**Kick-off: tracked pipe-handling manipulator for gas drainage lines**

Our drainage crews still raise steel pipe to the roadway roof with chain hoists, and people stand under the load. We will build a crawler with an arm that picks a pipe off the floor, ahead of the machine or beside it, and holds it under the roof while the crew bolts the flanges. We need 60 a year for our own contracts.

**The work**
- Pipe 100 to 600 mm across, up to 4 m long, up to 300 kg, often wet.
- Pipe centre anywhere up to 3.6 m above the floor, and turned to any angle to meet the next flange.
- Full load up to 2 m sideways from the machine's centreline, with 1.5 against tipping.
- The pipe must stay put if the supply fails.

**The place**
- Wet, gritty roadways with slopes to 15°. Travel at 20 m/min on the level.
- The mine cage takes 3.7 m length, 1.4 m width and 2.1 m height with the arm stowed. Its hoist takes 3.5 t.
- There may be firedamp: nothing electric on board and no bare light alloy.
- The only supply is the mine's compressed air, 0.5 MPa and at most 10 m³/min, through a DN40 hose.

**Making it**
- Our shop cuts, bends, welds and machines steel plate. The largest mill takes weldments up to 2 m long, and there is no money for casting patterns or forging dies.
- Aim for a built cost of €60,000 each. Bought units should be catalogue types that our depots can replace.
- Crews service it underground with hand tools.

The designer's answer:

## What the pipe asks of the arm

A 300 kg pipe weighs 2.94 kN. With the grip 2.9 m from the boom's pivot it asks 8.5 kN m. With the arm's own weight I estimate 18.7 kN m at most. The pipe must be held for minutes without power, so every axis needs a lock that works with the air off.

The cage sets the layout as much as the load does: the arm must reach far, yet stow within 3.7 m.

## Choices that shape the machine

| Question | Chosen | Alternative | Why it loses |
|---|---|---|---|
| Muscle | Air motor driving a 15 MPa oil pump | Air cylinders | The lift needs 126 kN at its shortest lever; at 0.5 MPa that is a 570 mm bore |
| Reach | Boom that extends 600 | Fixed long boom | Stowed length grows from 3.3 to 3.9 m |
| Arm's base | Carriage that slides 700 forward | Fixed at the rear | Lowered and extended, the wrist is still 355 behind the nose, over the deck |
| | | Fixed at the front | Stowed forward it is 4.0 m long; turned back, the grapple meets the levers |
| Slide rails | Separate bolted base, 1,850 long | Rails on the 3 m chassis | Too long for our mill |
| Slew and roll | Enclosed worm drives | Ring, pinion and brake | More pieces, and a brake that must never slip |

With the slide forward, the wrist stands 345 ahead of the nose. Wide-open jaws still need some forward tilt there to clear it.

## Standing on 1.1 metres

The deck is 3,000 × 1,100. Tracks with 230 shoes press on the floor with 3,000 × 9.81 / (2 × 0.23 × 1.65) = 39 kPa.

For lifting, four legs stand 2,632 × 1,024 apart. Legs that swing out would add side capacity, but they would block the walkway and the pipes lying there. About 2,300 kg stays near the centreline. It resists with 2,300 × 0.512 = 1,180 kg m, against 450 from a pipe at 2 m and some 340 from the outer arm: 1.5.

That leaves nothing spare, so a valve adds the pressures in each side's two legs. Below 2.2 MPa it stops every arm motion except boom in and jaws. Each leg has a 50 bore and pushes 29 kN.

## Each axis: need against supply

- **Tracks:** 15° and 10% rolling drag ask 10.6 kN. Two drives of 2,000 N m on a 172 pitch radius give 23 kN.
- **Slide:** pads 510 apart take at most 18.7 / 0.51 = 37 kN up and down. Their friction at 0.15, the weight and a 15° slope ask about 17 kN; the 63/35 cylinder pulls 32.
- **Slew:** 15° out of level asks at most 18.7 × sin 15° = 4.8 kN m; the drive gives 8. The supplier must confirm its ring for the tipping moment.
- **Lift:** the lever shrinks from 263 near level to 149 fully lowered. A 110 bore gives 142 kN × 0.149 = 21 kN m. A 90 bore gives 14 and stalls.
- **Extension:** the 50 rod, 1,925 between pins, buckles at 172 kN. Relief at 10.5 MPa limits the push to 46, against some 11 that weight and pad friction ask.
- **Tilt:** pipe and grapple ask about 3.7 kN m; the 80/45 cylinder gives 9 on its shortest lever.
- **Roll:** a pipe gripped 0.5 m off centre asks 1.5 kN m; the drive gives 3.
- **Jaws:** 47 kN × 0.12 = 5.6 kN m each. Relief is adjustable from 15 down to 7 MPa for thin pipe.

A 16 cm³ pump delivers 28 L/min. That is 28 / 60 × 15 = 7 kW of oil power from a 9 kW air motor, so axes move singly or in slow pairs. The motor's cold exhaust blows through the oil cooler.

## Boom, carriage and five fingers

A 200 × 120 × 8 tube slides in a 250 × 150 × 8 one. At full extension its pads are 435 apart, and the inner tube sees about 40 MPa. Its size comes from the 87 cylinder inside it.

The carriage runs on bronze pads over stainless strips, with keepers hooked under the rails. Welded widths scatter, so shims set the play at assembly.

Two upper fingers pass between three lower ones, so the jaws can close on 100 pipe. A straight stretch and a 20 radius corner in each inner edge seat it.

## Materials and processes at 60 a year

At this volume laser cutting and welding beat anything that needs a pattern. To keep to €60,000, only the slewing rings' seats and the slide's faces are milled on finished weldments.

| Pieces | Material | Process |
|---|---|---|
| Track beams, chassis frame | S355 plate and sections | Laser cut or sawn, welded |
| Skirts, console | S235, mostly 3 and 8 | Laser cut, some bent, welded |
| Deck | S235, 5 | Turret punched and embossed |
| Oil tank | S235, mostly 4 and 8 | Laser cut, folded, welded |
| Slide base, carriage | S355; 304 wear strips | Welded, then milled |
| Pedestal, boom, wrist, grapple | S355; boom's collar S235 | Laser cut, bent, sawn, welded; ring seats milled |
| Bosses, hubs | S355 | Turned, welded in, bored |
| Pins | 42CrMo4 | Turned, induction hardened, ground |
| Bushes, pads, liners | Bronze | Turned, sawn, milled or laser cut |
| Boom side buttons | PA6, antistatic | Turned |
| Shims; tank gaskets | 304; NBR | Laser cut |

We buy chains, travel drives, worm drives, cylinders, valves, pump, air motor and hoses.

## Hoses that follow seven motions

Six hoses for tilt, roll and jaws share one sleeve. Its slack lies coiled in a trough between the slide and a kerb on the deck, enough for slide, lift, extension and half a turn together. A sliding stop ends the slew at half a turn each way. The roll axis turns endlessly, so the jaws' oil passes through a swivel.

Each leg's pressure signal passes a piston isolator: a cut signal hose can't drain the oil that carries the machine.

## Building and servicing it

1. Weld the undercarriage; fit rollers, drives and chains.
2. Weld the chassis; fit legs, tank and power tray, and bolt it on.
3. Bolt down the slide base, run the shimmed carriage on from the rear, and close the end with its cylinder's anchor.
4. Add console, pedestal, boom, wrist and grapple, then hoses.

The power tray drops out below, and a hatch in the tail reaches it in place. Each arm pin comes out after one cross bolt. Guide shims slide out from the carriage's end once the scrapers are off.

## Check against the brief

| Target | Verdict |
|---|---|
| 300 kg | Met in force and torque on every axis; closest is the lift, 21 against 18.7 kN m. The slew ring's tipping moment is still to be confirmed, and lugs, pins and welds worked out for strength and fatigue |
| 2 m sideways, 1.5 against tipping | Not yet shown: 1.5 by estimate on level ground, with no margin; to be tested. If it falls short, the legs must stand wider; the cage leaves 0.17 m. At the full 2.375 m only 150 kg |
| Pipe centre at 3.6 m | Met: 4.1 m |
| Any angle | Missed in part: roll is endless and slew covers half a turn each way (less with the fixed stop below), but a level pipe along the roadway can be held high only with the arm turned to the side. Is that enough, or shall the tilt be redesigned so that the jaws can point straight up? |
| Pick-up ahead and beside | The grip reaches the floor; room for the jaws beside nose and tracks to be tested |
| 100 to 600 pipe | Jaw range covers it; grip on wet upright pipe, and thin pipe lifted off a flat floor, to be tested |
| Load held without supply | Met for the arm: valves on the cylinders, self-locking worms. Open for the grip, which slackens as the oil locked in the jaw cylinders cools: work out the loss, and add an accumulator if it is too great |
| 15° slope | Met for driving: 23 against 10.6 kN. Lifting there isn't shown: the legs level only 132 in 1,024, about 7°, across, and about 3° along, so safe loads and the feet's hold on slopes must be worked out |
| 20 m/min | Met: 26 |
| 3.7 × 1.4 × 2.1 m | Met: 3.3 × 1.22 over the legs' feet × about 1.85, boom lowered |
| 3.5 t | Met: 3.0 t |
| No electrics, no light alloy | Met as specified: only air and oil, in steel and brass housings. Suppliers must confirm the metal of pump, bell housing and air units |
| DN40 hose, 10 m³/min of air | Inlet is DN40; consumption to be tested |
| Wet, gritty roadways | To be tested; the open slide rails are the weak point |
| 2 m mill, no patterns or forging dies | Met: the longest milled weldment is 1.85 m |
| Catalogue units | Missed in part: cylinders and hose blocks are made to order. Catalogue bulkhead couplings must replace the blocks; the head's block also turns four hoses, so bracket, elbows and hose runs there must be laid out anew. Will your depots stock spare cylinders, or must arm, slide and legs be redrawn round catalogue ones? |
| Service with hand tools | To be tested |
| €60,000 | Not costed; plate weldments, catalogue drives and few milled faces serve it. Quotes and shop hours must be added up before release |

Weak spots, all still open:
- Slewed rearward, the grapple passes over the console and can strike the levers. No guard prevents it, so safety at the levers is missed: before release, a fixed stop must replace the sliding one and end the slew past a quarter turn each way, but short of the console. Its angle has still to be worked out, so that the jaws clear the console and can be tilted down beside the deck.
- Even that stop won't hold back a long pipe: rolled rearward with the jaws pointing down, its end can reach the levers. A guard must be added in front of the levers, and the manual must tell the operator to roll a pipe only where it clears the console.
- With the arm stowed, the jaws strike the deck when tilted down by more than some 40°, or some 25° if they are wide open. The manual must tell the operator to raise the boom or turn it aside first. Will you take that rule, or do you want a valve that blocks the tilt there?
- The rails lie open and need brushing and greasing. Can your crews keep that up, or must I add covers?

The model still has the sliding stop, the made-to-order cylinders and hose blocks, and the present tilt, and no guard in front of the levers.

design.py (build123d, millimetres) builds the pieces and their assembly, and ends with product, the parts list, where each made piece names the folder of its shop programs. Its other words: bodies: what moves as one, the first standing still; joins: how the copies of a body hold; joints: a tree, each at 0 in the pose drawn; stops: copies that meet at the end of a range; loops: pins that close a linkage; couples: gears, screws, belts and cables; followers: pushed along until they touch; rolls: how it runs on the floor; cables: drawn only; order: each copy with the way it comes from, and how far; show: about six seconds of the product at work; along: threaded on before the wire is fixed; pushed: stays until it is moved on; yearly: how many are made in a year; spec: the ratings, loads, sizes and flows of such a product; drives: what moves each axis; tools: tool points with their payload; tolerances: datums, sizes and fits that matter, by piece. Part 1 of 6:

FILE: design.py
"""Tracked mining pipe-handling manipulator: air motor, oil hydraulics, six arm axes and a five-finger grapple.

x runs from the nose to the console, z is up, and the left side is -y.
"""

from functools import cache
from math import acos, asin, atan2, cos, degrees, dist, hypot, radians, sin, sqrt, tan
from types import SimpleNamespace as Sizes

from build123d import *


SIDES = (-1, 1)  # left, right
CLEAR = {6: 6.6, 8: 9, 10: 11, 12: 13.5, 16: 17.5, 20: 22, 24: 26}  # ISO 273 medium
PITCH = {6: 1, 8: 1.25, 10: 1.5, 12: 1.75, 14: 1.5, 16: 2, 20: 2.5, 24: 3, 33: 2, 48: 2, 60: 2}
HEXAGON = {6: (10, 4, 5.2), 8: (13, 5.3, 6.8), 10: (16, 6.4, 8.4), 12: (18, 7.5, 10.8), 16: (24, 10, 14.8), 20: (30, 12.5, 18), 24: (36, 15, 21.5)}  # flats, head, nut
CAP_HEAD = {6: (10, 5), 8: (13, 6), 10: (16, 8), 12: (18, 10), 16: (24, 14)}  # diameter, key
FLANGE_BOLT = {8: (18, 13, 8.1), 10: (22.3, 15, 9.2), 16: (35, 21, 14.4)}  # DIN 6921: flange, flats, height
FLANGE_NUT = {12: (26, 18, 16.1), 16: (34.5, 24, 20.3)}  # DIN 6926
COUNTERSUNK = {6: (13.44, 4), 8: (17.92, 5)}  # ISO 10642: head, key
SLIP = 0.4  # a boss, hub or tube in its cut hole
LEAD = 1  # lead-in chamfers
EDGE_BREAK = 0.5  # ground off the cut edges that a hand meets, before painting
PILOT_PLAY = 0.1  # a machined spigot in its bore, on the diameter
BLIND = 28  # depth of the tapped holes in plate edges

# Plates, walls and bars have stock thicknesses

# Track chains and wheels
TRACK_Y, SHOE_W, SHOE_L, SHOE_T, GROUSER = 435, 230, 96, 6, 14
CHAIN_PITCH, LINKS, TEETH, CHAIN_PHASE = 101.6, 43, 21, 0.22
SHOE_HOLE, SHOE_HOLE_X, SHOE_HOLE_Y = 9, 15, 88
LINK_H, LINK_IN, LINK_OUT, BUSHING_D = 46, 22, 36, 30
LINK_TURN = 720 / TEETH  # a link takes every second tooth
PITCH_R = CHAIN_PITCH / 2 / sin(radians(LINK_TURN / 2))
WHEEL_SPAN = (LINKS - TEETH / 2) / 2 * CHAIN_PITCH
WHEEL_Z = GROUSER + SHOE_T + LINK_H / 2 + PITCH_R
IDLER_X = -820
SPROCKET_X = IDLER_X + WHEEL_SPAN
TREAD_R = PITCH_R * cos(radians(LINK_TURN / 2)) - LINK_H / 2 - 0.1
SPROCKET_T, SPROCKET_R = 25, 180
ROLLER_XS, ROLLER_NOTCH = [-30 + 256 * k for k in range(-2, 3)], 40
ROLLER_R, ROLLER_BOLT_Y, ROLLER_END = 45, 58, 24
ROLLER_Z = GROUSER + SHOE_T + LINK_H + ROLLER_R
DRIVE_PILOT, DRIVE_PCD, HUB_D, HUB_PCD, DRIVE_BOLTS, TRAVEL_RATIO = 165, 200, 220, 250, 9, 45  # travel drive flanges

# Undercarriage
BEAM_T, BEAM_IN, BEAM_X0, BEAM_X1, BEAM_Z0, BEAM_Z1 = 12, 68, -900, 560, 100, 302
BEAM_OUT = BEAM_IN + BEAM_T
DRIVE_PLATE_T = 25  # the inner plate, on which the travel drive overhangs
DRIVE_SEAT = BEAM_IN + DRIVE_PLATE_T
BEAM_TOP_T, BEAM_TOP_W, BEAM_TOP_X0, DRIVE_EAR_R = 10, 148, -650, 130
BAR_W, BAR_H, ROLLER_BAR_END, GUIDE_L = 20, 25, 50, 230
THRUST_X, THRUST_T, THRUST_Z0 = -260, 20, 168
AXLE_BLOCK, AXLE_BLOCK_H, YOKE_T, YOKE_BOLT_Y, YOKE_L = 60, 44, 25, 54, 175
BEAM_PLAY = 3  # of idler and rollers in the track beam, which is used as welded
GUIDE_GAP, AXLE_HALF = AXLE_BLOCK_H + BEAM_PLAY, BEAM_IN - BEAM_PLAY / 2
ADJUSTER_L = THRUST_X - (IDLER_X + AXLE_BLOCK / 2 + YOKE_L)
HATCH_X, HATCH_L, HATCH_H, HATCH_T, HATCH_SCREW = -400, 150, 115, 4, 60
SKID_X, SKID_W, SKID_T, SKID_R = -110, 80, 8, 20
SKID_H = WHEEL_Z + PITCH_R - LINK_H / 2 - BEAM_Z1 - BEAM_TOP_T
SKID_PATH = [(-190, SKID_T / 2), (-130, SKID_T / 2), (-55, SKID_H - SKID_T / 2), (55, SKID_H - SKID_T / 2), (130, SKID_T / 2), (190, SKID_T / 2)]
TRACK_RING_XS, TRACK_RING_Z = (-577, 455), 255
AXLE_XS, AXLE_W, AXLE_H, AXLE_Z, TUBE_WALL = (-480, 400), 160, 120, 230, 8  # cross beams
PILLAR_L, PILLAR_W, PAD_L, PAD_W, PAD_T, PAD_BOLT, VENT_D = 120, 100, 250, 112, 16, 100, 20
PILLAR_Y = 240  # 30 clear of the shoes, whose chain floats 9.5 on its sprocket

# Chassis
DECK_L, DECK_W, DECK_Z, DECK_T, SKIN_T, SKIN_Z0 = 3000, 1100, 700, 5, 8, 290
UNDER_DECK = DECK_Z - DECK_T
INSIDE_X, INSIDE_Y = DECK_L / 2 - SKIN_T, DECK_W / 2 - SKIN_T
ARCH = ((-1136, 324), (-963, 512), (971, 512), (1149, 300))  # the skirt's cut-out over the track
FRAME_H, FRAME_Y, CHANNEL_W, MEMBER_W, MEMBER_WALL = 160, 228, 65, 80, 6
FRAME_Z = UNDER_DECK - FRAME_H
PILLAR_H = FRAME_Z - PAD_T - AXLE_Z - AXLE_H / 2
RIB_H, RIB_T, BULKHEAD_X, DECK_PAD, DECK_PAD_T = 100, 10, 1140, 30, 12
LEG_XS, LEG_Y, LEG_TOP, LEG_STROKE = (-1210, 1422), 512, 660, 300
LEGS_OUT = (0, 60, 0, 0)
POST_W, POST_D, POCKET_W, POCKET_Z, CAP_T = 140, 70, 128, 675, 16
POST_Y = INSIDE_Y - POST_D
MEMBER_XS = (LEG_XS[0] + (POST_W + MEMBER_W) / 2, LEG_XS[1] - (POST_W + MEMBER_W) / 2)
FRAME_X0, FRAME_X1 = MEMBER_XS[0] + MEMBER_W / 2, MEMBER_XS[1] - MEMBER_W / 2
U_BOLT_ZS, U_BOLT_R, U_BOLT_LEG = ((615, 535), (450, 370)), 37, 58
LEG_BLOCK_W, LEG_BLOCK_Y, LEG_BLOCK_ZS = 40, 66, (470, 580)  # each leg's holding valve reaches through its post
LEG_WINDOW_W, LEG_WINDOW_ZS, LEG_WINDOW_R = LEG_BLOCK_W + 4, (LEG_BLOCK_ZS[0] - 6, LEG_BLOCK_ZS[1] + 6), 6
PORT_PITCH, LEG_PORT_ZS = 30, (558, 490, 522)  # room for a spanner on each hose nut; a leg's signal, line A and line B
ISOLATOR_L, ISOLATOR_FLATS, ISOLATOR_THREAD = 40, 24, (14, 12)  # ISO 9974-1 port M14 x 1.5
BYPASS_W, BYPASS_DEPTH, BYPASS_LAP = 0.8, 0.4, 3  # a throttling groove in each leg's bore opens round the piston in the last of its stroke
CHOCK_X, CHOCK_D, CHOCK_ZS = 32.5, 42, (296, 636)  # either side of each leg
FOOT_D, FOOT_H, FOOT_Z, FOOT_BOSS, BALL_D, NECK_D, RETAINER_T, RETAINER_PCD = 200, 55, 168, 104, 44, 26, 8, 82
FOOT_T, FOOT_RIB, FOOT_RIB_T, FOOT_RIBS, BALL_Z = 12, 40, 8, 4, FOOT_H - 14
SEAT_D, SEAT_ANGLE = 24, 118  # the ball's conical seat
SEAT_TIP = BALL_Z - BALL_D / 2 / sin(radians(SEAT_ANGLE / 2))
SOCKET_Z = SEAT_TIP + SEAT_D / 2 / tan(radians(SEAT_ANGLE / 2))
RING_XS, RING_Z = [-1425 + 667 * k for k in range(4)], 680
WINDOWS, WINDOW_W, WINDOW_H = ((343, 570), (-343, 430)), 42, 84  # oil level, high and low
LEDGE, LEDGE_L, LEDGE_Z, LEDGE_BOLTS = 25, INSIDE_X - BULKHEAD_X, 300, (-120, 0, 120)
LEDGE_X, LEDGE_Y = (INSIDE_X + BULKHEAD_X) / 2, POST_Y - LEDGE / 2
TANK_LEDGE_W, TANK_LEDGE_XS, TANK_BOLT_XS = 35, (-INSIDE_X, LEG_XS[0] - POST_W / 2), [-1372 + 68 * k for k in range(-1, 2)]
TANK_LEDGE_Y = INSIDE_Y - TANK_LEDGE_W / 2
BAY_W, BAY_H, BAY_Z, BAY_LAP, BAY_SCREW_PITCH = 880, 330, 490, 32, 280  # the power bay's hatch in the tail
BAY_SCREWS = [(BAY_SCREW_PITCH * (k - 1.5), BAY_Z + s * (BAY_H + BAY_LAP) / 2) for s in SIDES for k in range(4)]
HOSE_ARCH_W, HOSE_ARCH_Z = 160, 470  # open below, so that the power tray goes up and comes down with its hoses on
HOSE_WAYS = ((1105, -110, 130, 220), (1420, -210, 110, 470))  # x, y, length, width of the openings under the console
SUCTION_Y, SUCTION_Z, PUMP_PORT_Y, AIR_WAY, LARGE_WAY, SMALL_WAY = 100, 350, 265, (1210, 420), 54, 44
KERB_X0, KERB_X1, KERB_Y, KERB_H, KERB_T = -520, 1010, 540, 100, 6  # with the slide it makes a trough for the hose loops
COIL_XS, COIL_Y = (-560, -200), 244  # the ends and the inner side of the hose bundle's coil in that trough
TREAD_L, TREAD_W, TREAD_H, TREAD_PITCH = 30, 6.5, 1.5, 50  # the tread is embossed, and coarser than rolled tread plate

# Oil tank, 100 litres gross, and power unit. The tank narrows between the front legs, and leaves each a well, open below and behind, for hand and spanner
TANK_X0, WING_X, TANK_X1, WING_Y, NECK_Y, TANK_Z1 = -1455, -1290, -1145, 495, 365, 690
TANK_T, TANK_R, TANK_LIP, TANK_FLOOR_T = 4, 6, 6, 8  # the lip takes the fillet weld
TANK_PATH = [(TANK_X0 + TANK_T / 2, LEDGE_Z), (TANK_X0 + TANK_T / 2, TANK_Z1 - TANK_T / 2), (TANK_X1, TANK_Z1 - TANK_T / 2)]
END_PATHS = {s: [(x, s * (y - TANK_T / 2)) for x, y in ((TANK_X0 + TANK_T, WING_Y), (WING_X - TANK_T / 2, WING_Y), (WING_X - TANK_T / 2, NECK_Y), (TANK_X1 - TANK_T, NECK_Y))]
             for s in SIDES}
SOCKET_D, SOCKET_L, SOCKET_PROUD, SOCKET_THREAD = 50, 22, 6, 33  # ISO 9974-1 port M33 x 2, sealed on its face
RETURN_Y, RETURN_Z, DRAIN_X, DRAIN_Y, CASE_Y, CASE_Z = -100, 400, -1400, 70, -40, 470
FILLER, FILLER_L, FILLER_WAY, BREATHER, BREATHER_WAY = (-1370, 500), 60, 140, (-1345, 645), 70
GAUGE_BOLTS, GAUGE_T, GAUGE_PAD_T = 76, 15, 12
HAND_HOLES, HAND_HOLE_D, LID_D, LID_PCD, LID_BOLTS = [(s * 255, 415) for s in SIDES], 140, 200, 174, 8  # one into each chamber
LID_RING_T, GASKET_T, GASKET_SET, LID_T = 12, 2, 0.4, 6
VENT_PIPE_D, VENT_PIPE_WALL, VENT_PIPE_L = 38, 2, 490
TRAY_T, POWER_Z, AIR_MOTOR_Y, AIR_MOTOR_L, BELL_L, EXHAUST_PORT = 8, 410, 75, 295, 120, 60
AIR_MOTOR_FEET = [(x, y) for x in (-90, 90) for y in (-230, -70)]
BELL_PCD, PUMP_BOLTS = 175, 106.4  # SAE A two-bolt flange
COOLER_X0, COOLER_X1, COOLER_Y, COOLER_W, COOLER_H, COOLER_BASE, CORE_T = 1250, 1486, -325, 206, 168, 14, 62
COOLER_FEET = [(x, COOLER_Y + s * 85) for x in (1275, 1400) for s in SIDES]
COOLER_IN, COOLER_OUT = (1458, -245), (-262, 338)  # x and y on its top, y and z on its front

# Console
CONSOLE_X0, CONSOLE_X1, HOOD_Z, HOOD_X, RIM_X, RIM_Z = 1020, DECK_L / 2, 1255, 1146, 1194, 1147
SHEET_T, SHEET_R, CONSOLE_T = 3, 4, 8
CONSOLE_Y0, CONSOLE_Y1 = SHEET_T - DECK_W / 2, 370
INNER_YS = (CONSOLE_Y0 + CONSOLE_T, CONSOLE_Y1 - CONSOLE_T)
FLOOR_Z = DECK_Z + CONSOLE_T
HOOD_PATH = [(CONSOLE_X0 + SHEET_T / 2, DECK_Z + 1), (CONSOLE_X0 + SHEET_T / 2, HOOD_Z - SHEET_T / 2), (HOOD_X - 1, HOOD_Z - SHEET_T / 2), (RIM_X + 2, RIM_Z - 8)]
COVER_SCREWS = [(x, z) for x in (1052, 1465) for z in (722, 1122)]
FLOOR_SCREWS = ((1100, -430), (1100, 130), (1420, -500), (1420, 130))
VALVE_X, VALVE_Z0, VALVE_Z1, PIVOT_Z, SECTION_W, BANK_T, BANK_BOLT_Z = 1225, 900, 1115, 1095, 40, 70, -85
SPOOL_PORTS, GAUGE_PORT = (-60, -110), (35, -70, -35)
BANKS = {"Outrigger valve": (-437, 4), "Travel valve": (-110, 3), "Arm valve": (165, 7)}  # y, sections
FEED_ENDS = {"Outrigger valve": (1,), "Travel valve": SIDES, "Arm valve": (1,)}  # the end covers that have a port block below
FEED_L, FEED_W, FEED_ZS, FEED_PORTS = 120, 50, (-175, -130), (35, 90)  # pressure and return underneath
CUT_OUT_Y, CUT_OUT_Z, CUT_OUT_BOLT, CUT_OUT_PORT_Z, PORT_BOSS = -268, 1060, 50, 20, 12  # stability valve
LEVER_H, LEVER_LEAN, LEVER_TIP, SELECTOR_H, LEVER_SWING, KNOB_L = 240, 40, 30, 190, 12, 48
LID_X0, LID_X1, LID_Z, LID_SCREWS = 1310, 1495, 1115, (1340, 1465)
LID_BAR_YS = (INNER_YS[0] + BAR_H / 2, INNER_YS[1] - BAR_H / 2)
STOP_X, STOP_Y, STOP_SCREW_Y, STOP_SCREW_Z = 1085, -490, -425, 1135
SERVICE_X, SERVICE_Z, SERVICE_BOLT, AIR_PORT = 1320, 1060, 70, 48  # air service unit with its M48 x 2 inlet
PILOT_WAY, ARM_WAY, BUNDLE_BLOCK = (1150, 1025), (-145, 325, 716, 780), (1150, 272)

# Slide; its rails lie open, and are wiped and greased by brush, like the inner boom
BASE_X0, BASE_X1, BASE_W, BASE_T = -840, 1010, 562, 12
BASE_BOLT_Y, BASE_BOLT_XS = 264, [90 + 297 * k for k in range(-3, 4)]
WEB_X0, WEB_X1, WEB_Y, WEB_T, WEB_H, NOSE_WALL_T, ANCHOR_T = -820, 965, 200, 20, 135, 16, 20
WEB_Z = DECK_Z + BASE_T
RAIL_W, RAIL_T, RAIL_Y, STRIP_W, STRIP_T = 70, 25, 215, 66, 3
RAIL_Z = WEB_Z + WEB_H
RAIL_L, RAIL_X = WEB_X1 - WEB_X0, (WEB_X0 + WEB_X1) / 2
RAIL_STOCK, REBATE_W = 2, 26  # top, outer edge and the underside along it are milled once the base is welded
GUSSET_XS, GUSSET_L, GUSSET_H, GUSSET_T = [-620 + 465 * k for k in range(4)], 52, 58, 10
ANCHOR_BOLT_ZS, NOTCH_Y, NOTCH_H, ANCHOR_RIB_L, ANCHOR_RIB_H, ANCHOR_RIB_T = (25, 68, 111), 125, 65, 380, 60, 25
CARRIAGE_X, CARRIAGE_L, CARRIAGE_W, CARRIAGE_T, SLIDE_PLAY = 253, 640, 562, 25, 0.3
SHOE_PAD_L, SHOE_PAD_W, SHOE_PAD_T, SHOE_PAD_X, SHOE_PAD_SCREW, SHOE_PAD_SINK = 120, 60, 10, 255, 35, 1
PAD_SEAT_W, PAD_SEAT_H, SLEW_SEAT_H = 63, 1, 3  # milled in the welded carriage
CARRIAGE_Z = RAIL_Z + RAIL_T + STRIP_T + SHOE_PAD_T - PAD_SEAT_H
SIDE_BAR_W, SIDE_BAR_T, KEEPER_W, KEEPER_H = 25, 20, 55, 50
GUIDE_SHIM, GUIDE_H, GUIDE_ROOM = 2, 14, 0.5  # shims of 0.5 to 3.5 between liners and side bars set the side play; their seats are milled after welding
KEEPER_Y = (CARRIAGE_W - SIDE_BAR_W) / 2
KEEPER_SHIM, LINER_W, LINER_T, LINER_Y, LINER_SINK = 1, 30, 6, -30, 0.5  # shims of 0.2 to 2 set the play under the rails
SIDE_PLAY, GUIDE_BAND, LINER_BACK = 0.2, 0.05, -SIDE_BAR_W / 2
LINER_FACE = RAIL_Y + RAIL_W / 2 + SIDE_PLAY - KEEPER_Y
KEEPER_Z = CARRIAGE_Z - SIDE_BAR_T - KEEPER_SHIM - KEEPER_H
KEEPER_LIP = RAIL_Z + RAIL_STOCK - SLIDE_PLAY - LINER_T - KEEPER_Z
KEEPER_BOLT_XS = sorted(s * (90 + 67 * k) for s in SIDES for k in range(4))
SCRAPER_T, SCRAPER_YS, SCRAPER_TOP, SCRAPER_FOOT, SCRAPER_GAP, SCRAPER_SCREW_YS = 4, (170, 263), 22, -57, 1, (190, 240)  # the rear pair
PUSH_W, PUSH_H, PUSH_T, PUSH_BRACE_L, PUSH_BRACE_T, PUSH_BRACE_Y, RAM_Z = 170, 140, 25, 140, 12, 58, 790
PUSH_X = CARRIAGE_X - CARRIAGE_L / 2
SLIDE_BACK, SLIDE_FORWARD, SLIDE_BARREL = 30, 700, (52, 890)  # stroke and cylinder
PIN_WAY = 50  # in the right web, to draw the cylinder's pin

# Enclosed worm drives, 14 and 9 inch
SLEW = Sizes(r=218, h=114, foot=200, base=14, wall=205, band=87, race=165, bore=125, ball=11, worm=235, worm_z=59, worm_r=31, barrel=43, boss=50, half=165, ratio=85, nipples=(),
             fixed=(295, range(15, 360, 30)), turning=(380, (50, 70, 90, 110, 130, 170, 190, 230, 250, 270, 290, 310)))
ROLL = Sizes(r=166, h=90, foot=164, base=0, wall=152, band=78, race=110, bore=68, ball=8, worm=180, worm_z=38, worm_r=29, barrel=37, boss=51, half=160, ratio=61, nipples=((51, 125), (37, 45)),
             fixed=(175, (-36, -12, 12, 36, 144, 168, 192, 216)), turning=(250, range(0, 360, 45)))
MOTOR_PILOT, MOTOR_BOLTS, MOTOR_SHAFT, MOTOR_D, MOTOR_L, MOTOR_FLANGE = 82.55, 106.4, 25, 87, 225, 15  # SAE A two-bolt flange
SLEW_X, SLEW_Z, SLEW_RANGE = 335, CARRIAGE_Z + CARRIAGE_T - SLEW_SEAT_H, (-180, 180)
SEAT_PLATE_T = 25  # each flange on a slewing ring is faced from this plate after welding, and keeps a spigot

# Slew stop, from the slew axis on the carriage's top: a tab on the pedestal pushes a dog along to the end of its slot, so both half turns are whole
TAB_W, TAB_R, TOOTH_W, TOOTH_Z = 56, 260, 34, 128
DOG_L, DOG_H, DOG_T, DOG_PLAY, DOG_PIN_D, DOG_PIN_Z = 160, 105, 25, 0.3, 25, 70
DOG_TRAVEL = (TAB_W + TOOTH_W) / 2 + 1  # the millimetre takes up the welder's tolerance
DOG_CHEEK_X, DOG_CHEEK_L, DOG_CHEEK_H, DOG_CHEEK_T, TONGUE_X, TONGUE_W = 226, 120, 100, 12, 286, 260
DOG_PIN_L, DOG_PIN_WALL, DOG_PIN_SLIT = 2 * DOG_CHEEK_T + DOG_T + 1, 5, 2

# Pins: diameter: boss diameter, boss length, cross bolt, its length
BOSS = {50: (80, 60, 10, 100), 40: (65, 50, 8, 80), 30: (55, 50, 8, 70)}
CROSS_HOLE, PIN_PROUD, PIN_PLAY, BUSH_PRESS, BUSH_FLANGE, END_PLAY = 13, 3, 0.05, 0.08, 2.5, 0.5
PIN_CHAMFER, PIN_CENTRE = 1.5, 3
SLIT_PRESS = 0.05  # wrapped bushes and the spring pin stand this much into their seats
BUSH_D, BOOM_BUSH_L, WRIST_BUSH_L, JAW_BUSH_L = {50: 60, 40: 48}, 60, 45, 66
LUG_T, LUG_Y, SMALL_EYE_Y, EYE_WALL = 16, 36, 32, 13

# Pedestal, from the slew axis at the underside of its flange
FLANGE_R, FLANGE_T, FLANGE_BORE, CHEEK_Y, CHEEK_T, DOUBLER_T, BOX_T, BOX_R = 212, 20, 120, 90, 16, 10, 10, 25
BOOM_PIN = (527, 508)
CHEEK = ((-183, FLANGE_T), (365, FLANGE_T, 60), (620, 135, 130), (620, 592, 88), (455, 592, 88), (372, 240, 60), (-183, 32))
DOUBLER = ((402, 318, 8), (432, 312, 8), (520, 412, 28), (582, 290, 10), (610, 298, 8), (610, 582, 78), (463, 582, 78))
SLOPE, SLOPE_L, SLOPE_TOE = 20.5, 580, (-160, FLANGE_T + BOX_T / 2 * cos(radians(20.5)))
FRONT_PATH = [SLOPE_TOE, (SLOPE_TOE[0] + SLOPE_L * cos(radians(SLOPE)), SLOPE_TOE[1] + SLOPE_L * sin(radians(SLOPE))), (415, 360), (610, 360)]
BACK_PATH = [(150, FLANGE_T + BOX_T / 2), (350, FLANGE_T + BOX_T / 2), (605, 143), (605, 360 - BOX_T / 2)]
BRACES = {"small": (-150, 36, 20), "middle": (-33, 92, 62), "tall": (94, 78, 112)}  # x, length, height
FOOT_LUG_AT, FOOT_LUG_H, FOOT_LUG_R = 509, 70, 50
BACKING_X, BACKING_H, BACKING_T = 35, 50, 20  # a rib from cheek to cheek under each end of the lift cylinder's lugs

# Boom and inner boom, from the boom pin
BOOM_ANGLE, LIFT_RANGE, EXTENSION = 1.5, (-20, 60), 600
BOOM_H, BOOM_W, BOOM_R, BOOM_Z, BOOM_X0, BOOM_X1 = 250, 150, 20, 45, -1365, -90
ROOT_T, ROOT_CAP_T = 12, 8
ROOT_PLATE = ((-395, -72, 22), (72, -72, 70), (72, 41, 55), (-90, 167, 15), (-395, 167, 22), (-402, 108, 22), (-265, BOOM_Z, 32), (-402, -15, 22))
ROOT_HOSES = ((-179, 110), (-121, 110))
COLLAR_L, COLLAR_T, COLLAR_GAP = 110, 8, 1
COLLAR_PATH = [(COLLAR_GAP / 2, -(BOOM_H + COLLAR_T) / 2), ((BOOM_W + COLLAR_T) / 2, -(BOOM_H + COLLAR_T) / 2),
               ((BOOM_W + COLLAR_T) / 2, (BOOM_H + COLLAR_T) / 2), (COLLAR_GAP / 2, (BOOM_H + COLLAR_T) / 2)]
LIFT_LUG_X, LIFT_LUG_H, LIFT_LUG_R = -1165, 65, 50
LUG_PAD_XS, LUG_PAD_W, LUG_PAD_T = (-110, 80), 125, 12  # spreads the lugs' load to the boom's corners
INNER_H, INNER_W, INNER_R, INNER_X0, INNER_X1 = 200, 120, 16, -1438, -215
WEAR_L, WEAR_W, WEAR_SCREW, TAIL_X, BUTTON_D, SPIGOT_D, BUTTON_XS, BUTTON_Z = 100, 80, 22, -275, 40, 24, (-260, -335), 64
BOOM_SHIM, BOOM_PLAY = 1.5, 0.3  # shims of 0 to 3 under pads and buttons take up the tubes' tolerance
WEAR_T, BUTTON_T = ((outer - inner) / 2 - TUBE_WALL - BOOM_SHIM - BOOM_PLAY for outer, inner in ((BOOM_H, INNER_H), (BOOM_W, INNER_W)))
MOUTH_X = BOOM_X0 + COLLAR_L / 2
TELE_BASE, TELE_EYE, TELE_BASE_PLAY, TELE_PORT_Y = (-150, 35), (-1475, 35), 4, 58  # the base eye clears a tube at the bottom of its tolerance
WRIST_PIN, TILT_PIN, HEAD_T = (-1527, -33), (-1513, 163), 16
HEAD = ((-1395, -79, 16), (-1395, 168, 16), (-1468, 168, 10), (-1480, 206, 36), (-1556, 206, 42), (-1574, -79, 44))
BLOCK_X, BLOCK_Z, BLOCK_L, BLOCK_W, BLOCK_H = -1425, 116, 60, 100, 70  # hose block

# The head's fork is as wide as the rolled tube, +-1 and the welds' pull; shim rings of 0.5 to 3.5 a side are picked for 0.5 of play
HEAD_SHIM, SHIM_D = 2, {40: 50, 30: 42}  # DIN 988
HEAD_ROOM = INNER_W / 2 - END_PLAY - HEAD_SHIM

# The tilt cylinder swings on trunnions on its own axis. Their plates hang on the head's top pin, and close round the extension's eye pin with a short slot
TRUNNION, TRUNNION_D, TRUNNION_BUSH, TRUNNION_T, SLOT_PLAY = (-1514, 233), 35, (39, 12), 12, 1  # bush: outside, length
TRUNNION_Y, SLOT_LEAN = HEAD_ROOM - TRUNNION_T, degrees(atan2(TELE_EYE[1] - TILT_PIN[1], TELE_EYE[0] - TILT_PIN[0]))
TRUNNION_PLATE = ((-1550, 275, 38), (-1472, 275, 38), (-1441, 130, 60), (-1441, 0, 34), (-1493, 0, 34), (-1550, 88, 60))

# Wrist and grapple, from the middle of the rotator's turning face
GRAPPLE_ANGLE, TILT_RANGE = -3, (-75, 5)
WRIST_R, WRIST_T, WRIST_PLATE_T = 170, 22, 20
WRIST_X = ROLL.h + WRIST_T
WRIST_AXIS, WRIST_EYE, WRIST_HOSE = (218, -95), (150, 170), (152, 0)
WRIST_PLATE = ((WRIST_X, -141), (307, -141, 45), (183, 23, 60), (189, 208, 38), (WRIST_X, 208, 36))
PALM_R, PALM_W, PALM_T = 228, 352, 20
BODY_HOSE_D, BODY_HOSE_X = 70, -95
SWIVEL_D, SWIVEL_L, SPINDLE_D, SPINDLE_FLATS, SPINDLE_END, SPINDLE_FLOAT = 120, 80, 80, 70, 120, 1  # oil swivel in the rotator's bore
SWIVEL_SCREWS, SWIVEL_PORT, SWIVEL_WAY = [(x, y) for x in (-20, 20) for y in (-41, 41)], 16, 25  # its ports are 32 apart
BODY_T, BODY_X, BODY_Z, BODY_IN_Y, BODY_OUT_Y, BODY_WINDOW = 16, -300, 148, 42, 140, (55, 53)
JAW_PIN, JAW_RAM_PIN, JAW_RANGE = (-245, 95), (-70, 234), (-18, 35)  # clamps pipe of 100 to 600
JAW_FLAT, JAW_CORNER_R = (1, 31), 20  # between these angles the inner edge is straight, not curved: it shuts to 93, and seats small pipe in its corner
JAW_R, JAW_HALF, JAW_ROOT, JAW_TUBES, JAW_HEEL, JAW_TIP = 550, 53, 34, (20, 5, -10), -36, -48.5  # angles on the finger's arc
FINGER_W, FINGER_T, FINGER_PITCH, BAND_T, BAND_INSET, BAND_FROM = 64, 8, 100, 6, 6, 26
BAND_W = FINGER_W - 2 * FINGER_T
OUTER_BAND, INNER_BAND = (JAW_R + JAW_HALF - BAND_INSET - BAND_T, -35), (JAW_R - JAW_HALF + BAND_INSET, -45)  # inside radius, end angle
JAW_TUBE_D, JAW_TUBE_WALL, JAW_TUBE_PROUD = 51, 6, 6
JAW_LUG_Y, JAW_EYE, JAW_HUB_L = 38, (-368, 210), 70  # the eye from the jaw's pin; lugs and eye stand out to clear the middle finger when shut

# Cylinders: bore, outside, rod
RAM_50, RAM_63, RAM_75, RAM_80 = (50, 64, 35), (63, 76, 35), (75, 87, 50), (80, 90, 45)
RAM_110 = (110, 120, 56)
GLAND_RING, WIPER = 12, 3
RAM_BASE, PISTON, GLAND, LEG_L, LIFT_BARREL, JAW_BARREL, TILT_BARREL = 18, 45, 45, 415, (55, 685), (34, 325), (-404, 28)

VALVE_SCREWS, VALVE_H, TILT_VALVE_X, TILT_PAD_H, JAW_VALVE_X, JAW_PAD_H = [(x, y) for x in (-34, 34) for y in (-20, 20)], 34, -196, 36, 175, 36

ORANGE, WHITE, BLUE, BLACK, GREY, SILVER = "#f2572b paint", "#eceeee paint", "#1468b8 paint", "#1a1b1c paint", "#3a3c3e paint", "#c4c7ca paint"


# ---------------------------------------------------------------- places

def polar(r, angle, centre=(0, 0)):
    return centre[0] + r * cos(radians(angle)), centre[1] + r * sin(radians(angle))


def circle_of(pcd, angles):
    return [polar(pcd / 2, a) for a in angles]


def evenly(count, start=0):
    return [start + 360 * k / count for k in range(count)]


def spot(frame, x=0, y=0, z=0):
    """A point of a frame, in the product's coordinates."""
    return list((frame * Pos(x, y, z)).position)


def way(frame, x, y, z):
    """A direction of a frame, in the product's coordinates."""
    return list(Vector(spot(frame, x, y, z)) - frame.position)


def aim(x, y, z, along):
    """At a point, with z along a direction."""
    return Plane((x, y, z), z_dir=along).location


def side(y, x=0, z=0):
    """A plate that stands along x; its thickness runs from y toward the left."""
    return Pos(x, y, z) * Rot(90, 0, 0)


def pair(y, t, x=0, z=0):
    """A left and a right plate, t thick, whose inner faces are y from the middle."""
    return [side(-y, x, z), side(y + t, x, z)]


def across(x, y=0, z=0):
    """A plate that stands across the machine; its thickness runs from x toward the rear."""
    return Pos(x, y, z) * Plane.YZ.location


def outward(s, x, y, z):
    """At y from the middle on side s, with z pointing out."""
    return Pos(x, s * y, z) * Rot(-90 * s, 0, 0)


def on_wall(s, x, y, z):
    """On the outside of a wall on side s, with y up and z pointing out."""
    return Pos(x, s * y, z) * Rot(0, 0, 90 + 90 * s) * Rot(90, 0, 0)


def handed(s, x, y, z):
    """Upright on side s, with y pointing out."""
    return Pos(x, s * y, z) * Rot(0, 0, 90 - 90 * s)


def toward(a, b):
    """At pin a, with x pointing at pin b and y along the pins."""
    return Pos(a[0], 0, a[2]) * Rot(0, -degrees(atan2(b[2] - a[2], b[0] - a[0])), 0)


def on_finger(r, angle):
    """A point of a finger's arc, from the jaw's pin; the angle counts from the crown toward the root."""
    return polar(r, 90 - angle, polar(JAW_R, 270 - JAW_ROOT))


def beside(path, offset):
    """The path moved sideways, to its left."""
    headings = [atan2(b[1] - a[1], b[0] - a[0]) for a, b in zip(path, path[1:])]
    turns = zip([headings[0], *headings], [*headings, headings[-1]])
    return [polar(offset / cos((h - g) / 2), degrees(g + h) / 2 + 90, p) for p, (g, h) in zip(path, turns)]


def chain_pin(links):
    """Where the chain's pin line is, so many links from under the idler; x from the idler, z from the wheels' axes."""
    straight = WHEEL_SPAN / CHAIN_PITCH
    half, run = divmod(links % LINKS, LINKS / 2)
    x, z = (run * CHAIN_PITCH, -PITCH_R) if run < straight else polar(PITCH_R, (run - straight) * LINK_TURN - 90, (WHEEL_SPAN, 0))
    return (WHEEL_SPAN - x, -z) if half else (x, z)


WORLD = Location()
SPROCKET_PHASE = ((CHAIN_PHASE - WHEEL_SPAN / CHAIN_PITCH) * LINK_TURN - 90) % (360 / TEETH)
DRIVES = [outward(s, SPROCKET_X, TRACK_Y, WHEEL_Z) for s in SIDES]
LEGS = [Pos(x, s * LEG_Y, 0) * Rot(0, 0, 90 + 90 * s) for x in LEG_XS for s in SIDES]  # y points inboard
POWER = Pos(LEDGE_X, AIR_MOTOR_Y, POWER_Z)
SECTIONS = [y + SECTION_W * (k - (count - 1) / 2) for y, count in BANKS.values() for k in range(count)]
SELECTOR_Y = BANKS["Travel valve"][0]
LEVERS = [Pos(VALVE_X + BANK_T / 2, y, PIVOT_Z) for y in SECTIONS if y != SELECTOR_Y]
SELECTOR = Pos(VALVE_X + BANK_T / 2, SELECTOR_Y, PIVOT_Z)
CARRIAGE = Pos(CARRIAGE_X, 0, CARRIAGE_Z)
SLEW_DRIVE = Pos(SLEW_X, 0, SLEW_Z)
PEDESTAL = SLEW_DRIVE * Pos(0, 0, SLEW.h)
SLEW_STOP = Pos(SLEW_X, 0, CARRIAGE_Z + CARRIAGE_T)
DOG = SLEW_STOP * across(DOG_CHEEK_X + (DOG_PIN_L - DOG_T) / 2)
FOOT_LUG = PEDESTAL * Pos(SLOPE_TOE[0], 0, SLOPE_TOE[1]) * Rot(0, -SLOPE, 0) * Pos(FOOT_LUG_AT, 0, BOX_T / 2 + FOOT_LUG_H)
ANCHOR_LUG = Pos(WEB_X1 - FOOT_LUG_H, 0, RAM_Z) * Rot(0, -90, 0)
BOOM = PEDESTAL * Pos(BOOM_PIN[0], 0, BOOM_PIN[1]) * Rot(0, BOOM_ANGLE, 0)
LIFT_LUG = BOOM * Pos(LIFT_LUG_X, 0, BOOM_Z - BOOM_H / 2 - LIFT_LUG_H) * Rot(0, 180, 0)
GRAPPLE = BOOM * Pos(WRIST_PIN[0], 0, WRIST_PIN[1]) * Rot(0, GRAPPLE_ANGLE - BOOM_ANGLE, 0) * Pos(-WRIST_AXIS[0], 0, -WRIST_AXIS[1])
ROTATOR = GRAPPLE * Plane((ROLL.h, 0, 0), x_dir=(0, -1, 0), z_dir=(-1, 0, 0)).location
PALM = ROTATOR * Pos(0, 0, ROLL.h)
HALVES = [GRAPPLE, GRAPPLE * Rot(180, 0, 0)]  # upper, lower
JAWS = [half * Pos(JAW_PIN[0], 0, JAW_PIN[1]) for half in HALVES]
FINGERS = [JAWS[0] * Pos(0, k * FINGER_PITCH, 0) for k in (-1, 1)] + [JAWS[1] * Pos(0, k * FINGER_PITCH, 0) for k in (2, 0, -2)]
TIP_FROM, TIP_TO = on_finger(OUTER_BAND[0] + BAND_T, OUTER_BAND[1]), on_finger(INNER_BAND[0], INNER_BAND[1])
SLEW_WORM, ROLL_WORM = (f * Plane((0, d.worm, d.worm_z), x_dir=(0, 1, 0), z_dir=(-1, 0, 0)).location for f, d in ((SLEW_DRIVE, SLEW), (ROTATOR, ROLL)))

# Cylinders lie along their own x, from the base pin
LIFT_LENGTH = dist(spot(FOOT_LUG), spot(LIFT_LUG))
LIFT_RAM = toward(spot(FOOT_LUG), spot(LIFT_LUG)) * Rot(180, 0, 0)
JAW_BASE, JAW_END = (JAW_RAM_PIN[0], 0, JAW_RAM_PIN[1]), (JAW_PIN[0] + JAW_EYE[0], 0, JAW_PIN[1] + JAW_EYE[1])
JAW_LENGTH = dist(JAW_BASE, JAW_END)
JAW_RAMS = [half * toward(JAW_BASE, JAW_END) * Rot(180, 0, 0) for half in HALVES]
TILT_BASE, TILT_END = spot(BOOM, TRUNNION[0], 0, TRUNNION[1]), spot(GRAPPLE, WRIST_EYE[0], 0, WRIST_EYE[1])
TILT_LENGTH = dist(TILT_BASE, TILT_END)
TILT_RAM = toward(TILT_BASE, TILT_END) * Rot(180, 0, 0)
TELE_LENGTH = TELE_BASE[0] - TELE_EYE[0]
TELE_RAM = BOOM * Pos(TELE_BASE[0], 0, TELE_BASE[1]) * Rot(0, 0, 180)
SLIDE_LENGTH = WEB_X1 - FOOT_LUG_H - PUSH_X - PUSH_T
SLIDE_RAM = Pos(WEB_X1 - FOOT_LUG_H, 0, RAM_Z) * Rot(0, 0, 180)


def strokes(base, pivot, eye, turns):
    """How far a cylinder from base to eye closes and opens while the eye turns about the pivot."""
    return sorted(dist(base, spot(Pos(*pivot) * Rot(0, turn, 0), *(Vector(eye) - Vector(pivot)))) - dist(base, eye) for turn in turns)


LIFT_STROKE = strokes(spot(FOOT_LUG), spot(BOOM), spot(LIFT_LUG), LIFT_RANGE)
TILT_STROKE = strokes(TILT_BASE, spot(BOOM, WRIST_PIN[0], 0, WRIST_PIN[1]), TILT_END, TILT_RANGE)
JAW_STROKE = strokes(JAW_BASE, (JAW_PIN[0], 0, JAW_PIN[1]), JAW_END, JAW_RANGE)

# Each cylinder eye that swings: its pin's diameter, its place along the cylinder, and the lean of its grease nipple
GREASED = {"Slide barrel": (40, 0, 0), "Lift barrel": (40, 0, -30), "Lift rod": (40, LIFT_LENGTH, 150), "Tilt rod": (30, TILT_LENGTH, 0),
           "Jaw barrel": (30, 0, 0), "Jaw rod": (30, JAW_LENGTH, 0)}
NIPPLE_SEATS = {piece: Pos(x, 0, 0) * Rot(0, lean, 0) * Pos(0, 0, d / 2 + EYE_WALL) for piece, (d, x, lean) in GREASED.items()}

# Each pin: its place, diameter, where its bosses begin, and the lean of its cross bolt from upright
PINS = {
    "slide base": (Pos(*spot(ANCHOR_LUG)), 40, LUG_Y, 0),
    "lift base": (Pos(*spot(FOOT_LUG)), 40, LUG_Y, 10),
    "lift eye": (Pos(*spot(LIFT_LUG)), 40, LUG_Y, 135),
    "boom": (BOOM, 50, CHEEK_Y, 70),
    "extension base": (BOOM * Pos(TELE_BASE[0], 0, TELE_BASE[1]), 40, BOOM_W / 2, 35),
    "extension eye": (BOOM * Pos(TELE_EYE[0], 0, TELE_EYE[1]), 40, INNER_W / 2, 5),
    "wrist": (BOOM * Pos(WRIST_PIN[0], 0, WRIST_PIN[1]), 40, INNER_W / 2, 170),
    "tilt base": (BOOM * Pos(TILT_PIN[0], 0, TILT_PIN[1]), 30, INNER_W / 2, -8),
    "tilt eye": (Pos(*TILT_END), 30, SMALL_EYE_Y, 20),
    "upper jaw": (JAWS[0], 40, BODY_OUT_Y, 45),
    "lower jaw": (GRAPPLE * Pos(JAW_PIN[0], 0, -JAW_PIN[1]), 40, 2 * FINGER_PITCH + FINGER_W / 2 - 2 * FINGER_T, 100),
    "upper base": (GRAPPLE * Pos(*JAW_BASE), 30, SMALL_EYE_Y, 15),
    "lower base": (GRAPPLE * Pos(JAW_BASE[0], 0, -JAW_BASE[2]), 30, SMALL_EYE_Y, 205),
    "upper eye": (GRAPPLE * Pos(*JAW_END), 30, SMALL_EYE_Y, 12),
    "lower eye": (GRAPPLE * Pos(JAW_END[0], 0, -JAW_END[2]), 30, SMALL_EYE_Y, 170),
}
PIN_PIECES = {"Boom pin": ["boom"], "Cylinder pin": ["slide base", "lift base", "lift eye"], "Extension base pin": ["extension base"],
              "Extension eye pin": ["extension eye"], "Wrist pin": ["wrist"], "Tilt base pin": ["tilt base"], "Upper jaw pin": ["upper jaw"],
              "Lower jaw pin": ["lower jaw"], "Eye pin": ["tilt eye", "upper base", "lower base", "upper eye", "lower eye"]}


def pins_of(*sizes):
    return [name for name, pin in PINS.items() if pin[1] in sizes]


def pin_half(name):
    return PINS[name][2] + BOSS[PINS[name][1]][1] + PIN_PROUD


def boss_at(name, s):
    """Where a pin's boss stands on side s: z points out, and the cross bolt lies along y."""
    place, _, y, lean = PINS[name]
    return place * Rot(0, lean, 0) * outward(s, 0, y, 0)


def pin_at(name):
    return boss_at(name, -1) * Pos(0, 0, -PINS[name][2])


def cross_bolt_at(name, end):
    """The seat of the cross bolt's head (1) or of its nut (-1)."""
    outside, length = BOSS[PINS[name][1]][:2]
    return boss_at(name, -1) * outward(end, 0, outside / 2, length - CROSS_HOLE)


# ---------------------------------------------------------------- sketches and features

def corner_arc(before, corner, after, radius):
    """Start, middle and end of the arc that rounds a corner."""
    back, ahead = (before - corner).normalized(), (after - corner).normalized()
    half = acos(back.dot(ahead)) / 2
    return corner + back * (radius / tan(half)), corner + (back + ahead).normalized() * (radius / sin(half) - radius), corner + ahead * (radius / tan(half))


def lines_and_arcs(arcs):
    for (_, _, start), arc in zip(arcs, arcs[1:]):
        if (start - arc[0]).length > 1e-6:
            Line(start, arc[0])
        if (arc[0] - arc[2]).length > 1e-6:
            ThreePointArc(*arc)


def outline(*corners):
    """A face through corners (x, y), or (x, y, radius) where the corner is rounded."""
    points = [Vector(*c[:2]) for c in corners]
    arcs = [corner_arc(points[k - 1], points[k], points[(k + 1) % len(points)], c[2]) if c[2:] and c[2] else [points[k]] * 3 for k, c in enumerate(corners)]
    with BuildSketch() as sketch:
        with BuildLine():
            lines_and_arcs([arcs[-1], *arcs])
        make_face()
    return sketch.sketch


def oblong(x0, x1, y0, y1, r=0):
    return outline((x0, y0, r), (x1, y0, r), (x1, y1, r), (x0, y1, r))


def centred(length, width, r=0, x=0, y=0):
    return oblong(x - length / 2, x + length / 2, y - width / 2, y + width / 2, r)


def disc(d, x=0, y=0):
    with BuildSketch() as sketch:
        with Locations((x, y)):
            Circle(d / 2)
    return sketch.sketch


def hexagon(flats):
    return outline(*circle_of(flats / cos(radians(30)), evenly(6)))


def half_section(*corners):
    """(radius, z) corners, to be revolved about z."""
    return Plane.XZ * outline(*corners)


def bends_of(path):
    """The angle at each corner of a folded sheet's middle line, positive to the left."""
    headings = [degrees(atan2(b[1] - a[1], b[0] - a[0])) for a, b in zip(path, path[1:])]
    return [(h - g + 180) % 360 - 180 for g, h in zip(headings, headings[1:])]


def folded(path, t, r):
    """The section of a sheet, t thick, that follows a middle line with inside radius r."""
    left, right, bends = beside(path, t / 2), beside(path, -t / 2), [0, *bends_of(path), 0]
    return outline(*[(*p, b and r + t * (b > 0)) for p, b in zip(right, bends)], *[(*p, b and r + t * (b < 0)) for p, b in zip(left, bends)][::-1])


def hollow_section(w, h, wall, r):
    with BuildSketch() as sketch:
        RectangleRounded(w, h, r)
        RectangleRounded(w - 2 * wall, h - 2 * wall, r - wall, mode=Mode.SUBTRACT)
    return sketch.sketch


def channel(w, h, wall):
    return outline((-w / 2, 0), (w / 2, 0), (w / 2, h), (w / 2 - wall, h), (w / 2 - wall, wall), (wall - w / 2, wall), (wall - w / 2, h), (-w / 2, h))


def holes(d, places):
    """Through holes along z."""
    with Locations(*places):
        Hole(d / 2)


def round_bar(d, start, end, mode=Mode.ADD):
    extrude(Plane(start, z_dir=Vector(end) - Vector(start)) * disc(d), dist(start, end), mode=mode)


def drill(d, start, end):
    round_bar(d, start, end, Mode.SUBTRACT)


def block(x0, x1, y0, y1, z0, z1, r=0, mode=Mode.ADD):
    extrude(Plane.XY.offset(z0) * oblong(x0, x1, y0, y1, r), z1 - z0, mode=mode)


def window(sketch, t):
    extrude(sketch, t, mode=Mode.SUBTRACT)


def break_edges(piece, both=True, axis=Axis.Z):
    """Chamfers the edges that a plate or section has so far: at both ends of the axis, or on top only where it lies on another piece."""
    under, *_, top = piece.edges().group_by(axis)
    chamfer(under + top if both else top, EDGE_BREAK)

def spigot(d, height):
    """A centring spigot under a flange, with its lead-in."""
    revolve(half_section((0, 0), (d / 2, 0), (d / 2, LEAD - height), (d / 2 - LEAD, -height), (0, -height)))


def recess(d, z, depth, x=0):
    """A centring recess from a face at z, with its lead-in; a negative depth goes up."""
    lead = LEAD if depth > 0 else -LEAD
    revolve(Pos(x, 0, z) * half_section((0, 0), (d / 2 + LEAD, 0), (d / 2, -lead), (d / 2, -depth), (0, -depth)), Axis((x, 0, 0), (0, 0, 1)), mode=Mode.SUBTRACT)


def embossed(plate, form, places):
    """A flat plate with a form raised at many places, and the same hollow under each."""
    (root, *skin), (under, *faces, top) = form.faces().sort_by(Axis.Z), plate.faces().sort_by(Axis.Z)
    for face in (under, top):
        level = [Pos(0, 0, face.center().Z) * place for place in places]
        faces.append(Face(face.outer_wire(), [*face.inner_wires(), *[place * root.outer_wire() for place in level]]))
        faces += [place * flank for place in level for flank in skin]
    return Solid(Shell(faces))


def pipe(d, r, *places):
    """A round bar through places, bent with radius r."""
    points = [Vector(p) for p in places]
    with BuildLine() as path:
        lines_and_arcs([[points[0]] * 3, *[corner_arc(*three, r) for three in zip(points, points[1:], points[2:])], [points[-1]] * 3])
    sweep(Plane(points[0], z_dir=points[1] - points[0]) * disc(d), path.wire())


# ---------------------------------------------------------------- undercarriage

def beam_front():
    return (BEAM_X0, BEAM_Z1, 8), (BEAM_X0, BEAM_Z0 + 35, 8), (BEAM_X0 + 70, BEAM_Z0, 8)


def make_beam_outer_plate():
    with BuildPart() as plate:
        extrude(outline(*beam_front(), (BEAM_X1, BEAM_Z0, 8), (BEAM_X1, BEAM_Z1)), BEAM_T)
        window(centred(80, 70, 15, HATCH_X, WHEEL_Z), BEAM_T)  # way to the grease valve
        for x in ROLLER_XS:  # ways to the rollers' oil plugs
            window(centred(ROLLER_NOTCH, 2 * ROLLER_END, 6, x, ROLLER_Z - ROLLER_END / 2), BEAM_T)
        break_edges(plate)
        holes(8, [(HATCH_X + s * HATCH_SCREW, WHEEL_Z) for s in SIDES])
    return plate.part


def make_beam_inner_plate():
    ear_x, low, high = SPROCKET_X + DRIVE_EAR_R, WHEEL_Z - DRIVE_EAR_R, WHEEL_Z + DRIVE_EAR_R
    with BuildPart() as plate:  # carries the travel drive
        extrude(outline(*beam_front(), (BEAM_X1, BEAM_Z0), (SPROCKET_X - 60, low, 60), (ear_x, low, DRIVE_EAR_R), (ear_x, high, DRIVE_EAR_R),
                        (SPROCKET_X - 60, high, 60), (BEAM_X1 + 20, BEAM_Z1)), DRIVE_PLATE_T)
        break_edges(plate)
        holes(DRIVE_PILOT + 0.5, [(SPROCKET_X, WHEEL_Z)])
        holes(CLEAR[12], [polar(DRIVE_PCD / 2, a, (SPROCKET_X, WHEEL_Z)) for a in evenly(DRIVE_BOLTS)])
        holes(VENT_D, [(x, AXLE_Z) for x in AXLE_XS])
    return plate.part


def make_beam_top():
    with BuildPart() as plate:
        extrude(oblong(BEAM_TOP_X0, BEAM_X1, -BEAM_TOP_W / 2, BEAM_TOP_W / 2), BEAM_TOP_T)
        break_edges(plate)
    return plate.part


def make_beam_bulkhead():
    with BuildPart() as plate:  # the front one takes the recoil spring's thrust
        extrude(oblong(-BEAM_IN, BEAM_IN, THRUST_Z0 - WHEEL_Z, BEAM_Z1 - WHEEL_Z), THRUST_T)
        holes(CLEAR[20], [(0, 0)])
    return plate.part


def make_roller_bar():
    with BuildPart() as bar:
        extrude(oblong(ROLLER_XS[0] - ROLLER_BAR_END, ROLLER_XS[-1] + ROLLER_BAR_END, -BAR_W / 2, BAR_W / 2), BAR_H)
        holes(10, [(x, 0) for x in ROLLER_XS])
    return bar.part


def make_guide_bar():
    with BuildPart() as bar:
        extrude(oblong(0, GUIDE_L, -BAR_W / 2, BAR_W / 2), BAR_H)
    return bar.part


def make_top_skid():
    with BuildPart() as skid:
        extrude(folded(SKID_PATH, SKID_T, SKID_R), SKID_W)
    return skid.part


def make_tensioner_cover():
    with BuildPart() as cover:
        extrude(centred(HATCH_L, HATCH_H, 10), HATCH_T)
        holes(CLEAR[8], [(s * HATCH_SCREW, 0) for s in SIDES])
    return cover.part


def make_idler_yoke():
    out, gap, bridge = BEAM_IN - 2, YOKE_BOLT_Y - 12, YOKE_L - 42
    with BuildPart() as yoke:
        extrude(outline((0, -out), (YOKE_L, -out, 20), (YOKE_L, out, 20), (0, out), (0, gap), (bridge, gap, 15), (bridge, -gap, 15), (0, -gap)), YOKE_T)
        for s in SIDES:
            drill(10, (0, s * YOKE_BOLT_Y, YOKE_T / 2), (BLIND, s * YOKE_BOLT_Y, YOKE_T / 2))
        drill(12, (YOKE_L, 0, YOKE_T / 2), (YOKE_L - BLIND, 0, YOKE_T / 2))
    return yoke.part


def make_cross_beam():
    with BuildPart() as beam:
        extrude(hollow_section(AXLE_W, AXLE_H, TUBE_WALL, 2 * TUBE_WALL), TRACK_Y - DRIVE_SEAT, both=True)
    return beam.part


def make_pillar():
    with BuildPart() as pillar:
        extrude(hollow_section(PILLAR_L, PILLAR_W, TUBE_WALL, 2 * TUBE_WALL), PILLAR_H)
    return pillar.part


def make_pillar_pad():
    with BuildPart() as pad:
        extrude(centred(PAD_L, PAD_W, 10), PAD_T)
        holes(CLEAR[16] + 1.5, [(s * PAD_BOLT, BASE_BOLT_Y - PILLAR_Y) for s in SIDES])
        holes(VENT_D, [(0, 0)])
    return pad.part


# ---------------------------------------------------------------- chassis

def treads():
    """x, y and angle of each bar of the tread; the deck is plain under slide and console."""
    nx, ny = (round(size / 2 / TREAD_PITCH) - 1 for size in (DECK_L, DECK_W))
    bars = [(i * TREAD_PITCH, j * TREAD_PITCH, 45 if (i + j) % 2 else -45) for j in range(-ny, ny + 1) for i in range(-nx, nx + 1)]
    return [(x, y, angle) for x, y, angle in bars if (x < BASE_X0 - 18 or abs(y) > BASE_W / 2 + 18) and (x < CONSOLE_X0 - 18 or y > CONSOLE_Y1 + 18) and dist((x, y), AIR_WAY) > 60]


def make_deck():
    with BuildPart() as bar:
        extrude(centred(TREAD_L + 2 * TREAD_H, TREAD_W + 2 * TREAD_H), TREAD_H, taper=45)
    with BuildPart() as deck:
        extrude(centred(DECK_L, DECK_W), DECK_T)
        for x, y, length, width in HOSE_WAYS:
            window(centred(length, width, 5, x, y), DECK_T)
        break_edges(deck)
        holes(CLEAR[12] + 1.5, [(x, s * BASE_BOLT_Y) for x in BASE_BOLT_XS for s in SIDES])
        holes(CLEAR[8], FLOOR_SCREWS)
        holes(LARGE_WAY, [AIR_WAY])
    return embossed(deck.part, bar.part, [Pos(x, y) * Rot(0, 0, angle) for x, y, angle in treads()])


def skirt():
    front, rear = LEG_XS[0] - POCKET_W / 2, LEG_XS[1] - POCKET_W / 2
    return outline((-INSIDE_X, UNDER_DECK), (-INSIDE_X, SKIN_Z0), (front, SKIN_Z0), (front, POCKET_Z, 4), (front + POCKET_W, POCKET_Z, 4),
                   (front + POCKET_W, ARCH[0][1]), ARCH[0], (*ARCH[1], 6), (*ARCH[2], 6), ARCH[3], (rear, ARCH[3][1]), (rear, POCKET_Z, 4),
                   (INSIDE_X, POCKET_Z), (INSIDE_X, UNDER_DECK))


def make_left_skirt():
    with BuildPart() as plate:
        extrude(skirt(), SKIN_T)
        break_edges(plate)
    return plate.part


def make_right_skirt():
    with BuildPart() as plate:
        extrude(skirt(), SKIN_T)
        window(centred(FILLER_WAY, FILLER_WAY, 40, *FILLER), SKIN_T)  # a hand's room round the fill coupling
        holes(BREATHER_WAY, [BREATHER])
        break_edges(plate)
    return plate.part


def make_nose_plate():
    with BuildPart() as plate:
        extrude(oblong(-DECK_W / 2, DECK_W / 2, SKIN_Z0, UNDER_DECK), SKIN_T)
        for y, z in WINDOWS:
            window(centred(WINDOW_W, WINDOW_H, WINDOW_W / 2, y, z), SKIN_T)
        break_edges(plate)
    return plate.part


def make_tail_plate():
    with BuildPart() as plate:
        extrude(oblong(-DECK_W / 2, DECK_W / 2, SKIN_Z0, UNDER_DECK), SKIN_T)
        window(centred(BAY_W, BAY_H, 10, y=BAY_Z), SKIN_T)
        break_edges(plate)
        holes(8, BAY_SCREWS)
    return plate.part


def make_bay_cover():
    with BuildPart() as cover:
        extrude(centred(BAY_W + 2 * BAY_LAP, BAY_H + 2 * BAY_LAP, 15, y=BAY_Z), SHEET_T)
        for k in range(-2, 3):  # exhaust slots
            window(centred(COOLER_W, 12, 6, COOLER_Y, POWER_Z - 19 + 28 * k), SHEET_T)
        break_edges(cover, both=False)
        holes(CLEAR[8] + 1, BAY_SCREWS)
    return cover.part
